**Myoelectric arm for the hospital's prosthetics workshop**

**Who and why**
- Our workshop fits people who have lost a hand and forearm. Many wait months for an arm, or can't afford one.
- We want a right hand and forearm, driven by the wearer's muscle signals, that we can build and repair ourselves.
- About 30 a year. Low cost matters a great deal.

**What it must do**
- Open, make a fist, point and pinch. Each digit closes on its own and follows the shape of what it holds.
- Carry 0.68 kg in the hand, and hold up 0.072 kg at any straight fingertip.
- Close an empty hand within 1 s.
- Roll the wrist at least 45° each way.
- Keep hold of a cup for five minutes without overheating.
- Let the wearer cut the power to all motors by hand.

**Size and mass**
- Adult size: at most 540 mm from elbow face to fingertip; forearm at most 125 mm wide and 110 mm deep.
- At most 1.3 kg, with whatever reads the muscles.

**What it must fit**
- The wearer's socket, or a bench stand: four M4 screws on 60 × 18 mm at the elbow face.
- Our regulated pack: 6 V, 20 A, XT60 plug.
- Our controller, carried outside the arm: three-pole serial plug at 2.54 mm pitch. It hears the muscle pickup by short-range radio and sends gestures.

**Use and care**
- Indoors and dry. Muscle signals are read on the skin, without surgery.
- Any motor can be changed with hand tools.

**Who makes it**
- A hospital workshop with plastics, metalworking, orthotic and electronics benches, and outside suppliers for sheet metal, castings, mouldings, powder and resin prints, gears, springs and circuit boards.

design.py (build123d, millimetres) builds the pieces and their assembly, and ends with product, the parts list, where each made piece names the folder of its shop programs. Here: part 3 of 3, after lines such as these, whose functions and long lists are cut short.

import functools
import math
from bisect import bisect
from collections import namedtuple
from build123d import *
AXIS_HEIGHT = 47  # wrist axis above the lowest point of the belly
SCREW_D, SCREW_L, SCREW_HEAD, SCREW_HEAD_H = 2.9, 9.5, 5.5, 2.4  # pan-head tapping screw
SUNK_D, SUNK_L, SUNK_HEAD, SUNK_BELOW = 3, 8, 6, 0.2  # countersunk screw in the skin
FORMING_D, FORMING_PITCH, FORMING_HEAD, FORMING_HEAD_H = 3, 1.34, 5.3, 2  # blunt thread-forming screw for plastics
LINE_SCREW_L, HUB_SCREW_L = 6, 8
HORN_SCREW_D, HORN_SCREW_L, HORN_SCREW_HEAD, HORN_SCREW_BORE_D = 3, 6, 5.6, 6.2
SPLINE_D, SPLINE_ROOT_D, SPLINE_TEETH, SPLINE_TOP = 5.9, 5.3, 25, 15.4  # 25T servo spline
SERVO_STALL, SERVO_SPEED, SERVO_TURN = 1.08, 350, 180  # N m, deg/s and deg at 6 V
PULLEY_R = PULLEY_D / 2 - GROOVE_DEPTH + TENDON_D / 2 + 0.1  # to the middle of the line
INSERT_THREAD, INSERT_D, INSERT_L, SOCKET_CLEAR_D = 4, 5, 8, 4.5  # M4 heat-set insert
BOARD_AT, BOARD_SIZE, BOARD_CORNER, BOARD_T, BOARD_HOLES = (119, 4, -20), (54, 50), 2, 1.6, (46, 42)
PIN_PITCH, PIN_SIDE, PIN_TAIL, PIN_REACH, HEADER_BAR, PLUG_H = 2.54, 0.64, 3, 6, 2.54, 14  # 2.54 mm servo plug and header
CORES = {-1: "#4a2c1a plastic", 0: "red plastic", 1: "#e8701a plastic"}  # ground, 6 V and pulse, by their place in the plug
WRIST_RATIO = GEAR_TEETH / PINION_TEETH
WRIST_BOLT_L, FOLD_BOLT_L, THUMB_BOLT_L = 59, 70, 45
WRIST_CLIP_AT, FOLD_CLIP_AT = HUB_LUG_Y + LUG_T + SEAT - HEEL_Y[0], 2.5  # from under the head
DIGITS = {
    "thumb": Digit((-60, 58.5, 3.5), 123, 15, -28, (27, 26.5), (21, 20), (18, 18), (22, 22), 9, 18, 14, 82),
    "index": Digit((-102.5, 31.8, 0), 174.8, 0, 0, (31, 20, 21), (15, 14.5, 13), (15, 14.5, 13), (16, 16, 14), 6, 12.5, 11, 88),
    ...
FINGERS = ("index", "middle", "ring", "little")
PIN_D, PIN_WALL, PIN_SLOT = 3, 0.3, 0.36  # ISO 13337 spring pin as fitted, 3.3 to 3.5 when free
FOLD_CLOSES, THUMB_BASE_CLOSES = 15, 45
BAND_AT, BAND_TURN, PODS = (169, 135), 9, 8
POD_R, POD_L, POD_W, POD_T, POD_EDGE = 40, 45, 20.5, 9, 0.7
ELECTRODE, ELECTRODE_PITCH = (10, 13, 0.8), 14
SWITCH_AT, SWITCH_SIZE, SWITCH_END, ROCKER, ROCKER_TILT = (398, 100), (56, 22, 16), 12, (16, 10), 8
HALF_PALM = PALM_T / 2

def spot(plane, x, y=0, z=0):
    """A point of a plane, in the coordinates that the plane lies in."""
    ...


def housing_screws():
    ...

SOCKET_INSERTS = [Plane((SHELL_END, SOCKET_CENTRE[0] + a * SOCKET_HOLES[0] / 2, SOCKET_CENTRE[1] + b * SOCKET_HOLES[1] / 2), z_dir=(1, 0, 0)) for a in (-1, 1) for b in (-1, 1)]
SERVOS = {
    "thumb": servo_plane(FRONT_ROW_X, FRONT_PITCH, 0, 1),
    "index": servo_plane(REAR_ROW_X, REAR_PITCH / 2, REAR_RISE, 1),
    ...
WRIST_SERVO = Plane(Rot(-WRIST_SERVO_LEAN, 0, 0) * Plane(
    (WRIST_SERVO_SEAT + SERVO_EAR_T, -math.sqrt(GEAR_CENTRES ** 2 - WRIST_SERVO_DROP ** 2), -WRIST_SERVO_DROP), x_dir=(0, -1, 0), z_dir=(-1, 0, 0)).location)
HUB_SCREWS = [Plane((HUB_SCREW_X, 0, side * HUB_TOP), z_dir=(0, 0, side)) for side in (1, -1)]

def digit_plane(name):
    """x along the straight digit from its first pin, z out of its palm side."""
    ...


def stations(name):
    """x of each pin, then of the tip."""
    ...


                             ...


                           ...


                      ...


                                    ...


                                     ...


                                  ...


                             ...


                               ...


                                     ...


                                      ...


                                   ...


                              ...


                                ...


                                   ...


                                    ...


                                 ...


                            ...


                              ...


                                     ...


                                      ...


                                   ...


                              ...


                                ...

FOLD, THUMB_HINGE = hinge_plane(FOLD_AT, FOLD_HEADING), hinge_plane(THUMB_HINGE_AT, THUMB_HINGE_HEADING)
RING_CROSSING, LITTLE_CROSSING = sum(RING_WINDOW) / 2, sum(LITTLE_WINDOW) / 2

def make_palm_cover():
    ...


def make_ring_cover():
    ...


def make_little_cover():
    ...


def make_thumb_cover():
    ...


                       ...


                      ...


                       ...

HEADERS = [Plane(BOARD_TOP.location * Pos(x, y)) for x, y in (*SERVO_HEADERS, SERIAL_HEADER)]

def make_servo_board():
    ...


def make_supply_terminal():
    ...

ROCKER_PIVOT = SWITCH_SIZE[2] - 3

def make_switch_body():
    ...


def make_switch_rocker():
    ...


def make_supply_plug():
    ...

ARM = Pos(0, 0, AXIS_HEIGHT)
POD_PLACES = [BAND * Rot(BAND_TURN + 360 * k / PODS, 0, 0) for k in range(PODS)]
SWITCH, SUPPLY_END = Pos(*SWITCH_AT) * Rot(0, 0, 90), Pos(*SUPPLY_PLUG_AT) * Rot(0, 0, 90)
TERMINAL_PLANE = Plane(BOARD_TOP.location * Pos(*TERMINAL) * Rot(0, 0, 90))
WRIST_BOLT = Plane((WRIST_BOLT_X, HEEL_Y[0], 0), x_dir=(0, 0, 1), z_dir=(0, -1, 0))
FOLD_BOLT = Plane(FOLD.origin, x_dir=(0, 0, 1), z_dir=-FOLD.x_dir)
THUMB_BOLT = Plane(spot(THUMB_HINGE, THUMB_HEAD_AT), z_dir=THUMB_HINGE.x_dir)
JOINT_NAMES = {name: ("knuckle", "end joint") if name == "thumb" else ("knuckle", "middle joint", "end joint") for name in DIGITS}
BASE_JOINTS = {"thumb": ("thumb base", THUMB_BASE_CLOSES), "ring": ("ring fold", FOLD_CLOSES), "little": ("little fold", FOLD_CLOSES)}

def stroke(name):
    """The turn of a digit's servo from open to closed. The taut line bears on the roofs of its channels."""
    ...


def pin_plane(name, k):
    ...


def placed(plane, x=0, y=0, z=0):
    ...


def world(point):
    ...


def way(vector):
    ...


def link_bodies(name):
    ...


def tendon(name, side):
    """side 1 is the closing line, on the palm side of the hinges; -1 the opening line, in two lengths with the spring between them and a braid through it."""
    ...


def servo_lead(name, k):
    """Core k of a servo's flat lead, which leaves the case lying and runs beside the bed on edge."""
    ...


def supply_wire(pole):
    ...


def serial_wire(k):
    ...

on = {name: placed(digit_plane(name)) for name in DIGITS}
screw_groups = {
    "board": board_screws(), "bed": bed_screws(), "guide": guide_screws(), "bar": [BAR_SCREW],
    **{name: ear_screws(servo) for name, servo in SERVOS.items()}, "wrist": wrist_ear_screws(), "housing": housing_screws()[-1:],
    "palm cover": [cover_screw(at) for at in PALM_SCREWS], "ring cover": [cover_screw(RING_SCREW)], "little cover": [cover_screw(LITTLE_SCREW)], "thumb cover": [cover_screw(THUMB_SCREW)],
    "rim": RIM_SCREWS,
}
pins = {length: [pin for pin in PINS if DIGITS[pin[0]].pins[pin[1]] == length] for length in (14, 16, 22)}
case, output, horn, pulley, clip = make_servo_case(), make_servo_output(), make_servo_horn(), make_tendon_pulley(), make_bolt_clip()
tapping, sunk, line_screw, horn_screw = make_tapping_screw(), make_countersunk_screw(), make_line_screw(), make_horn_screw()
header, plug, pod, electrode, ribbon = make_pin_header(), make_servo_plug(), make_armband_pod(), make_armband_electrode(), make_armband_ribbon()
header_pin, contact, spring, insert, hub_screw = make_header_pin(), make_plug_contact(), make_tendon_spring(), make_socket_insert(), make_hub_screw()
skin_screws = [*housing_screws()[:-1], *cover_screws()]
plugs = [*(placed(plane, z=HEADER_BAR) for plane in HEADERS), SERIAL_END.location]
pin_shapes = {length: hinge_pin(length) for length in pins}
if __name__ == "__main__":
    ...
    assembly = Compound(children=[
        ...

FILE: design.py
        ARM * make_palm_cover(),  # Palm cover-1
        ARM * make_ring_cover(),  # Ring cover-1
        ARM * make_little_cover(),  # Little cover-1
        ARM * make_thumb_cover(),  # Thumb cover-1
        placed(WRIST_BOLT) * make_wrist_bolt(),  # Wrist bolt-1
        placed(FOLD_BOLT) * make_fold_bolt(),  # Fold bolt-1
        placed(THUMB_BOLT) * make_thumb_bolt(),  # Thumb bolt-1
        placed(WRIST_BOLT, z=-WRIST_CLIP_AT) * clip,  # Bolt clip-1
        placed(FOLD_BOLT, z=-FOLD_CLIP_AT) * clip,  # Bolt clip-2
        on["thumb"] * make_thumb_first_link(),  # Thumb first link-1
        on["thumb"] * make_thumb_end_link(),  # Thumb end link-1
        on["thumb"] * make_thumb_tip(),  # Thumb tip-1
        on["index"] * make_index_finger_first_link(),  # Index finger first link-1
        on["index"] * make_index_finger_middle_link(),  # Index finger middle link-1
        on["index"] * make_index_finger_end_link(),  # Index finger end link-1
        on["index"] * make_index_finger_tip(),  # Index finger tip-1
        on["index"] * make_index_finger_cover(),  # Index finger cover-1
        on["middle"] * make_middle_finger_first_link(),  # Middle finger first link-1
        on["middle"] * make_middle_finger_middle_link(),  # Middle finger middle link-1
        on["middle"] * make_middle_finger_end_link(),  # Middle finger end link-1
        on["middle"] * make_middle_finger_tip(),  # Middle finger tip-1
        on["middle"] * make_middle_finger_cover(),  # Middle finger cover-1
        on["ring"] * make_ring_finger_first_link(),  # Ring finger first link-1
        on["ring"] * make_ring_finger_middle_link(),  # Ring finger middle link-1
        on["ring"] * make_ring_finger_end_link(),  # Ring finger end link-1
        on["ring"] * make_ring_finger_tip(),  # Ring finger tip-1
        on["ring"] * make_ring_finger_cover(),  # Ring finger cover-1
        on["little"] * make_little_finger_first_link(),  # Little finger first link-1
        on["little"] * make_little_finger_middle_link(),  # Little finger middle link-1
        on["little"] * make_little_finger_end_link(),  # Little finger end link-1
        on["little"] * make_little_finger_tip(),  # Little finger tip-1
        on["little"] * make_little_finger_cover(),  # Little finger cover-1
        *[placed(pin_plane(*pin)) * pin_shapes[14] for pin in pins[14]],  # Hinge pin 14
        *[placed(pin_plane(*pin)) * pin_shapes[16] for pin in pins[16]],  # Hinge pin 16
        *[placed(pin_plane(*pin)) * pin_shapes[22] for pin in pins[22]],  # Hinge pin 22
        *[placed(plane) * tapping for group in screw_groups.values() for plane in group],  # Tapping screw
        *[placed(plane) * sunk for plane in skin_screws],  # Countersunk screw
        ARM * Pos(*BOARD_AT) * make_servo_board(),  # Servo board-1
        *[placed(plane) * header for plane in HEADERS],  # Pin header
        *[placed(plane, k * PIN_PITCH) * header_pin for plane in HEADERS for k in (-1, 0, 1)],  # Header pin
        *[place * plug for place in plugs],  # Lead plug
        *[place * Pos(k * PIN_PITCH, 0) * contact for place in plugs for k in (-1, 0, 1)],  # Plug contact
        placed(TERMINAL_PLANE) * make_supply_terminal(),  # Supply terminal-1
        SWITCH * make_switch_body(),  # Stop switch body-1
        SWITCH * make_switch_rocker(),  # Stop switch rocker-1
        SUPPLY_END * make_supply_plug(),  # Supply plug-1
        *[place * pod for place in POD_PLACES],  # Armband pod
        *[place * Pos(k * ELECTRODE_PITCH, 0, POD_R) * electrode for place in POD_PLACES for k in (-1, 0, 1)],  # Armband electrode
        *[POD_PLACES[0] * Rot(0, 0, turn) * ribbon for turn in (0, 180)],  # Armband ribbon
    ])

    # Names of the copies
    numbers = iter(range(1, 100))
    screws = {group: [f"Tapping screw-{next(numbers)}" for _ in planes] for group, planes in screw_groups.items()}
    pin_copy = {pin: f"Hinge pin {length}-{k + 1}" for length, some in pins.items() for k, pin in enumerate(some)}
    servo_no = {name: k + 1 for k, name in enumerate((*SERVOS, "wrist"))}
    title = lambda name: "Thumb" if name == "thumb" else f"{name.capitalize()} finger"
    link_copy = {name: [f"{title(name)} {body.split(' ', 1)[1]}-1" for body in link_bodies(name)] for name in DIGITS}
    line_screws = lambda name: [f"Line screw-{2 * servo_no[name] - k}" for k in (1, 0)]
    contacts = lambda n: [f"Plug contact-{3 * n - k}" for k in (2, 1, 0)]
    header_pins = lambda n: [f"Header pin-{3 * n - k}" for k in (2, 1, 0)]
    inserts, hub_screws, springs = ([f"{piece}-{k + 1}" for k in range(len(places))] for piece, places in (("Socket insert", SOCKET_INSERTS), ("Hub screw", HUB_SCREWS), ("Tendon spring", DIGITS)))
    sunk_step = lambda k: put(f"Countersunk screw-{k + 1}", skin_screws[k].z_dir, 15)
    armband = [f"Armband {part}-{k + 1}" for part, count in (("pod", PODS), ("electrode", 3 * PODS), ("ribbon", 2)) for k in range(count)]

    printed = ["Rear shell", "Front shell", "Rear cover", "Front cover", "Elbow cap", "Wrist housing", "Wrist collar", "Servo bed", "Front tendon guide", "Middle tendon guide", "Wrist hub",
               "Palm", "Ring block", "Little block", "Thumb base", "Palm cover", "Ring cover", "Little cover", "Thumb cover", "Bolt clip",
               *(copy[:-2] for name in DIGITS for copy in link_copy[name]), *(f"{title(name)} tip" for name in DIGITS), *(f"{title(name)} cover" for name in FINGERS)]
    made = lambda name, material, finish: {"folder": name.lower().replace(" ", "_"), "material": material, "finish": finish}
    forming = lambda length: {"bought": f"thread-forming pan-head screw for plastics {FORMING_D} x {length}, blunt", "material": "steel", "finish": "zinc steel", "grams": round(0.28 + 0.04 * length, 2),
                              "threads": [{"male": True, "d": FORMING_D, "pitch": -FORMING_PITCH, "from": [0, 0, 0], "to": [0, 0, -length]}]}
    SERVO = "hobby servo standard 55 g (MG996R), metal gears, potentiometer, 1.08 N m at 6 V, 2.5 A stalled"
    ARMBAND = "EMG gesture armband, 8 pods, 24 electrodes, Bluetooth radio, its own two 260 mAh cells with protection"
    HEADER = "pin header 1x3, 2.54 mm pitch, straight, 3 A"
    PLUG = "keyed servo lead plug with crimp contacts, 3 poles, 2.54 mm pitch, 3 A"
    STOP = "in-line latching rocker switch, single-pole, 16 A 24 V DC"
    pieces = {
        **{name: made(name, "ABS", "#2b2a28 plastic") for name in printed},
        **{name: made(name, "PA12", "#2b2a28 plastic") for name in ("Wrist bolt", "Fold bolt", "Thumb bolt")},
        "Tendon pulley": made("Tendon pulley", "ABS", "white plastic"),
        "Wrist gear": made("Wrist gear", "PA12", "#e9e5d6 plastic"),
        "Wrist pinion": made("Wrist pinion", "acetal (POM)", "#e9e5d6 plastic"),
        "Tendon spring": made("Tendon spring", "spring steel", "steel"),
        "Servo board": made("Servo board", "FR4", "green plastic"),
        "Servo case": {"bought": SERVO, "material": "pa6, glass-filled", "finish": "black plastic", "grams": 53.8},
        "Servo output": {"bought": SERVO, "material": "brass", "finish": "brass", "grams": 1.2,
                         "threads": [{"male": False, "d": HORN_SCREW_D, "pitch": 0.5, "from": [0, 0, SPLINE_TOP], "to": [0, 0, SPLINE_TOP - 4.8]}]},
        "Servo horn": {"bought": "round horn 21 mm for a 25T spline", "material": "pa6", "finish": "black plastic", "grams": 1},
        "Horn screw": {"bought": f"ISO7045 M{HORN_SCREW_D}x{HORN_SCREW_L}"},
        "Line screw": forming(LINE_SCREW_L),
        "Hub screw": forming(HUB_SCREW_L),
        "Socket insert": {"bought": f"INSERT M{INSERT_THREAD}x{INSERT_L}"},
        "Bearing inner ring": {"bought": "BEARING 6804"},
        "Bearing outer ring": {"bought": "BEARING 6804"},
        "Tapping screw": {"bought": f"TAPPING {SCREW_D}x{SCREW_L}", "finish": "zinc steel"},
        "Countersunk screw": {"bought": f"WOOD {SUNK_D}x{SUNK_L}"},
        **{f"Hinge pin {length}": {"bought": f"blackened slotted spring pin {PIN_D} x {length}, ISO 13337, 3.5 kN", "material": "spring steel", "finish": "blackened steel",
                                   "grams": round(0.019 * length, 2)} for length in pins},
        "Pin header": {"bought": HEADER, "material": "pbt", "finish": "black plastic", "grams": 0.07},
        "Header pin": {"bought": HEADER, "material": "brass", "finish": "brass", "grams": 0.04},
        "Lead plug": {"bought": PLUG, "material": "pa6", "finish": "black plastic", "grams": 0.22},
        "Plug contact": {"bought": PLUG, "material": "phosphor bronze", "finish": "brass", "grams": 0.08},
        "Cable tie": {"bought": "nylon cable tie, 2.5 wide, 80 N", "material": "pa6", "finish": "black plastic", "grams": 0.1},
        "Supply terminal": {"bought": "screw terminal block, 2 poles, 5.08 mm pitch, 16 A", "material": "pa6", "finish": "blue plastic", "grams": 2},
        "Stop switch body": {"bought": STOP, "material": "pc", "finish": "black plastic", "grams": 11},
        "Stop switch rocker": {"bought": STOP, "material": "pc", "finish": "red plastic", "grams": 1},
        "Supply plug": {"bought": "XT60 supply plug, 30 A", "material": "pa6", "finish": "yellow plastic", "grams": 3.5},
        "Armband pod": {"bought": ARMBAND, "material": "pc", "finish": "#26272a plastic", "grams": 8},
        "Armband electrode": {"bought": ARMBAND, "material": "stainless steel", "finish": "stainless steel", "grams": 0.4},
        "Armband ribbon": {"bought": ARMBAND, "material": "TPE", "finish": "black rubber", "grams": 9.7},
    }

    bodies = {
        "forearm": ["Rear shell-1"],
        "wrist pinion": ["Servo output-6", "Wrist pinion-1", "Horn screw-6"],
        "hand": ["Wrist gear-1", "Bearing inner ring-1", "Wrist hub-1", "Palm-1", "Palm cover-1", "Wrist bolt-1", "Fold bolt-1", "Thumb bolt-1", "Bolt clip-1", "Bolt clip-2", *hub_screws, *screws["palm cover"]],
        "ring block": ["Ring block-1", "Ring cover-1", *screws["ring cover"]],
        "little block": ["Little block-1", "Little cover-1", *screws["little cover"]],
        "thumb base": ["Thumb base-1", "Thumb cover-1", *screws["thumb cover"]],
        "rocker": ["Stop switch rocker-1"],
    }
    hinge = lambda name, on, moves, at, axis, span: {"name": name, "type": "hinge", "on": on, "moves": moves, "at": world(tuple(at)), "axis": way(axis), "range": span}
    wrist_travel = math.floor(SERVO_TURN / WRIST_RATIO / 2)
    joints = [
        hinge("wrist roll", "forearm", "hand", (0, 0, 0), (1, 0, 0), [-wrist_travel, wrist_travel]),
        hinge("wrist servo", "forearm", "wrist pinion", WRIST_SERVO.origin, (1, 0, 0), [-SERVO_TURN / 2, SERVO_TURN / 2]),
        hinge("ring fold", "hand", "ring block", spot(FOLD, RING_CROSSING), FOLD.x_dir, [0, FOLD_CLOSES]),
        hinge("little fold", "hand", "little block", spot(FOLD, LITTLE_CROSSING), FOLD.x_dir, [0, FOLD_CLOSES]),
        hinge("thumb base", "hand", "thumb base", THUMB_HINGE.origin, THUMB_HINGE.x_dir, [0, THUMB_BASE_CLOSES]),
        {**hinge("stop switch", "forearm", "rocker", (*SWITCH_AT, ROCKER_PIVOT - AXIS_HEIGHT), (-1, 0, 0), [0, 2 * ROCKER_TILT]), "holds_by": ["Stop switch rocker-1", "Stop switch body-1"]},
    ]
    couples = [{"follows": "wrist servo", "drive": "wrist roll", "ratio": -WRIST_RATIO, "between": ["Wrist pinion-1", "Wrist gear-1"]}]
    drive = lambda joint, name, gain, ratio=1: {"joint": joint, "by": [f"Servo case-{servo_no[name]}", f"Servo output-{servo_no[name]}"],
                                                "rated": round(SERVO_STALL * gain / 3, 2), "peak": round(SERVO_STALL * gain, 2), "speed": round(SERVO_SPEED / ratio)}
    drives = [drive("wrist roll", "wrist", 0.9 * WRIST_RATIO, WRIST_RATIO)]
    joins = [
        ["Front shell-1", "Rear shell-1", "glue"], ["Wrist housing-1", "Front shell-1", "glue"], ["Elbow cap-1", "Rear shell-1", "glue"], ["Front cover-1", "Rear cover-1", "glue"],
        ["Bearing outer ring-1", "Wrist collar-1", "press"], ["Bearing inner ring-1", "Wrist gear-1", "press"], *([one, "Rear shell-1", "press"] for one in inserts),
        ["Cable tie-1", "Servo bed-1", "tie"], ["Bolt clip-1", "Wrist bolt-1", "snap"], ["Bolt clip-2", "Fold bolt-1", "snap"], ["Supply terminal-1", "Servo board-1", "solder"],
        *([one, "Servo board-1", "solder"] for k in range(len(HEADERS)) for one in header_pins(k + 1)),
        *([one, f"Pin header-{k + 1}", "press"] for k in range(len(HEADERS)) for one in header_pins(k + 1)),
        *([*pair, "press"] for k in range(len(HEADERS)) for pair in zip(contacts(k + 1), header_pins(k + 1))),
        *([one, f"Lead plug-{k + 1}", "press"] for k in range(len(plugs)) for one in contacts(k + 1)),
        *([f"Armband electrode-{k + 1}", f"Armband pod-{k // 3 + 1}", "glue"] for k in range(3 * PODS)),
        *([f"Armband ribbon-{side}", f"Armband pod-{k + 1}", "glue"] for side in (1, 2) for k in range(PODS)),
    ]
    for name, d in DIGITS.items():
        n, links, copies, digit, servo = servo_no[name], link_bodies(name), link_copy[name], digit_plane(name), f"{name} servo"
        root = {"thumb": "thumb base", "ring": "ring block", "little": "little block"}.get(name, "hand")
        bodies[f"{name} pulley"] = [f"Servo output-{n}", f"Servo horn-{n}", f"Tendon pulley-{n}", f"Horn screw-{n}", *line_screws(name)]
        bodies.update({link: [copy] for link, copy in zip(links, copies)})
        joints.append(hinge(servo, "forearm", f"{name} pulley", SERVOS[name].origin, (0, 0, 1), [0, stroke(name)]))
        drives.append(drive(servo, name, 1))
        pulled = [BASE_JOINTS[name]] if name in BASE_JOINTS else []
        for k, joint in enumerate(JOINT_NAMES[name]):
            fork = max(k - 1, 0)
            bodies[links[fork]].append(pin_copy[name, k])
            joins.append([pin_copy[name, k], copies[fork], "press"])
            joints.append(hinge(f"{name} {joint}", [root, *links][k], links[k], spot(digit, stations(name)[k]), -digit.y_dir, [0, 90]))
            pulled.append((f"{name} {joint}", d.closes))
        couples += [{"follows": joint, "drive": servo, "ratio": round(closes / stroke(name), 4), "cable": True} for joint, closes in pulled]
        for part, k in (("tip", -1), ("cover", 0))[:1 if name == "thumb" else 2]:
            bodies[links[k]].append(f"{title(name)} {part}-1")
            joins.append([f"{title(name)} {part}-1", copies[k], "glue"])

    def put(copies, source=None, travel=30):
        step = {"put": [copies] if isinstance(copies, str) else copies}
        return {**step, "from": way(source), "travel": travel} if source is not None else step

    def group(name, *steps):
        return {"group": name, "steps": list(steps)}

    up, down, elbow, hand_end = (0, 0, 1), (0, 0, -1), (1, 0, 0), (-1, 0, 0)
    order = [
        group("front", put("Front shell-1"), put("Wrist housing-1", hand_end, 20), put(screws["rim"], elbow, 20)),
        put("Rear shell-1"), put(inserts, elbow, 15), put("@front", hand_end, 20),
        group("board", put("Servo board-1"), *(put([f"Pin header-{k + 1}", *header_pins(k + 1)], up, 15) for k in range(len(HEADERS))), put("Supply terminal-1", up, 15)),
        put("@board", up, 60), put(screws["board"], up),
        group("bed", put("Servo bed-1"), put("Front tendon guide-1", hand_end), put(screws["guide"], hand_end, 40)),
        put("@bed", up, 75), put(screws["bed"], up, 70), put("Elbow cap-1", elbow, 25),
    ]
    for name, n in list(servo_no.items())[:-1]:
        order += [put([f"Servo case-{n}", f"Servo output-{n}"], up, 60), put(screws[name], up, 40)]
    for name, n in list(servo_no.items())[:-1]:
        order += [group(f"{name} pulley", put(f"Tendon pulley-{n}"), put(f"Servo horn-{n}", up, 15), put(line_screws(name), up, 15)), put(f"@{name} pulley", up), put(f"Horn screw-{n}", up, 20)]
    order += [
        put("Middle tendon guide-1", up, 20), put(screws["bar"], up, 20),
        group("wrist drive", put(["Servo case-6", "Servo output-6"]), put("Wrist pinion-1", hand_end, 15), put("Horn screw-6", hand_end, 20)),
        group("wrist", put("Wrist collar-1"), put(["Bearing outer ring-1", "Bearing inner ring-1"], hand_end, 15), put("Wrist gear-1", elbow, 50), put("Wrist hub-1", hand_end, 15),
              *(put(one, plane.z_dir, 20) for one, plane in zip(hub_screws, HUB_SCREWS)), put("@wrist drive", elbow, 40), put(screws["wrist"], elbow, 45)),
        put("@wrist", hand_end, 40), sunk_step(0), sunk_step(1), put(screws["housing"], housing_screws()[-1].z_dir, 15),
        *(put([f"Lead plug-{k + 1}", *contacts(k + 1)], up, 45) for k in range(len(HEADERS))),
    ]
    pinned = lambda name: [put(f"@{name}", digit_plane(name).x_dir, 20), put(pin_copy[name, 0], digit_plane(name).y_dir * (-1 if name in ("index", "thumb") else 1), 25)]

    hand_steps = [
        put("Palm-1"), *pinned("middle"), *pinned("index"), put("Ring block-1", (-1, -1.3, 0), 45), *pinned("ring"), put("Little block-1", FOLD.y_dir, 40), *pinned("little"),
        put("Fold bolt-1", FOLD_BOLT.z_dir, FOLD_BOLT_L + 5), put("Bolt clip-2", down, 20),
        put("Thumb base-1", THUMB_HINGE.y_dir, 25), put("Thumb bolt-1", THUMB_BOLT.z_dir, THUMB_BOLT_L + 25), *pinned("thumb"),
    ]
    for name in DIGITS:
        digit, copies = digit_plane(name), link_copy[name]
        steps = [put(copies[0])]
        for k in range(1, len(copies)):
            steps += [put(copies[k], digit.x_dir, 20), put(pin_copy[name, k], digit.y_dir, 25)]
        order.append(group(name, *steps))
    order += [
        group("hand", *hand_steps), put("@hand", hand_end, 25), put("Wrist bolt-1", WRIST_BOLT.z_dir, WRIST_BOLT_L + 5), put("Bolt clip-1", down, 25),
        put(springs, up, 40),
        *(put(f"{title(name)} tip-1", digit_plane(name).x_dir, 10) for name in DIGITS),
        put([f"{title(name)} cover-1" for name in FINGERS], down, 15),
        *(step for cover in ("palm", "ring", "little", "thumb") for step in (put(f"{cover.capitalize()} cover-1", down, 20), put(screws[f"{cover} cover"], down, 20))),
        {"put": ["Cable tie-1"], "in_place": "tied"},
        group("cover", put("Rear cover-1"), put("Front cover-1", hand_end, 15)), put("@cover", up, 60),
        *map(sunk_step, range(2, len(skin_screws))),
        put(["Stop switch body-1", "Stop switch rocker-1"], up), put("Supply plug-1", up), put([f"Lead plug-{len(plugs)}", *contacts(len(plugs))], up), put(armband, up, 110),
    ]
    grip = lambda share, thumb: {f"{name} servo": round(stroke(name) * (thumb if name == "thumb" else share)) for name in DIGITS}

    product = {
        "name": "Myoelectric prosthetic arm: tendon-driven robot hand and forearm with EMG armband",
        "yearly": 30,
        "pieces": pieces,
        "bodies": bodies,
        "joins": joins,
        "joints": joints,
        "couples": couples,
        "drives": drives,
        "tools": [{"on": "Palm-1", "at": world((-65, 12, HALF_PALM)), "payload_kg": 0.68},
                  *({"on": f"{title(name)} tip-1", "at": world(spot(digit_plane(name), stations(name)[-1])), "payload_kg": 0.072} for name in DIGITS)],
        "carries": [{"on": ["Palm-1"], "newtons": 6.7}],
        # Supply: 6 V, 20 A, from a regulated pack outside the arm: keyed XT60 plug, latching stop switch, 1.5 mm2 pair, cable tie, terminal J1, 15 A blade fuse, servo rail.
        # Servo rail: 6 V to J2 (wrist), J3 (little), J4 (ring), J5 (middle), J6 (index), J7 (thumb), each behind a resettable fuse; 2.5 A each at stall, 15 A in all.
        # U1 reads each servo's current at a shunt. After 0.3 s over 0.8 A (rated torque) it backs the pulse off to that, and after 5 s to a holding 0.4 A.
        # After a minute it backs off to 0.2 A, which is also the most that it allows a servo as a mean over five minutes; to keep the grip then takes no-back clutches.
        # Each servo has its own driver and potentiometer, and gets its pulses from U1 by its three-wire lead. There are no brakes or fans.
        # The headers have no shroud: 6 V is the middle pin, so a servo plug that is turned round does no harm.
        # Logic rail: 3.3 V, 10 mA, from U2. J8 is the serial link (1 ground, 2 the arm sends, 3 the arm receives) to the outside controller, which hears the armband by radio.
        "cables": [
            # Braid, 890 N, knotted under the tips before these are glued, and tied round the line screws with the hand open and the springs at their fitted length, where the short braid inside each spring is taut
            *(length for name in DIGITS for side in (1, -1) for length in tendon(name, side)),
            *(servo_lead(name, k) for name in servo_no for k in CORES),
            *supply_wire(1), *supply_wire(-1), *(serial_wire(k) for k in (-1, 0, 1)),
        ],
        "order": order,
        "show": [
            {"move": grip(0.95, 0.25), "seconds": 0.9},
            {"move": {"wrist roll": wrist_travel}, "seconds": 0.6},
            {"move": {"wrist roll": -wrist_travel / 2}, "seconds": 0.8},
            {"move": {"wrist roll": 0, **grip(0, 0)}, "seconds": 0.8},
            {"move": {"index servo": round(0.65 * stroke("index")), "thumb servo": round(0.55 * stroke("thumb"))}, "seconds": 0.7},
            {"move": {**grip(0.9, 0), "index servo": 0, "middle servo": 0}, "seconds": 0.7},
            {"move": grip(0, 0.9), "seconds": 0.8},
            {"move": grip(0, 0), "seconds": 0.7},
        ],
        "stands": False,  # worn on a socket that is made for each wearer and left out here; on a bench it lies on its belly
        "mounted": ["Elbow cap-1", *inserts, "Armband pod-1"],
        "spec": {
            "grams": 960 + 93,  # arm and armband
            "volts": 6, "watts": 18,  # the mean while it works; 14 W holding a grip and 7 W after a minute, 36 W lifting, 90 W for the moment that all six servos stall
            "mates": [[one, f"M{INSERT_THREAD}"] for one in inserts],
            "loads": [{"joint": "wrist roll", "newton_metres": drives[0]["peak"]},
                      *({"on": f"Tendon pulley-{servo_no[name]}", "newtons": round(1000 * SERVO_STALL / PULLEY_R), "way": list(hand_end)} for name in DIGITS)],  # at stall
        },
    }
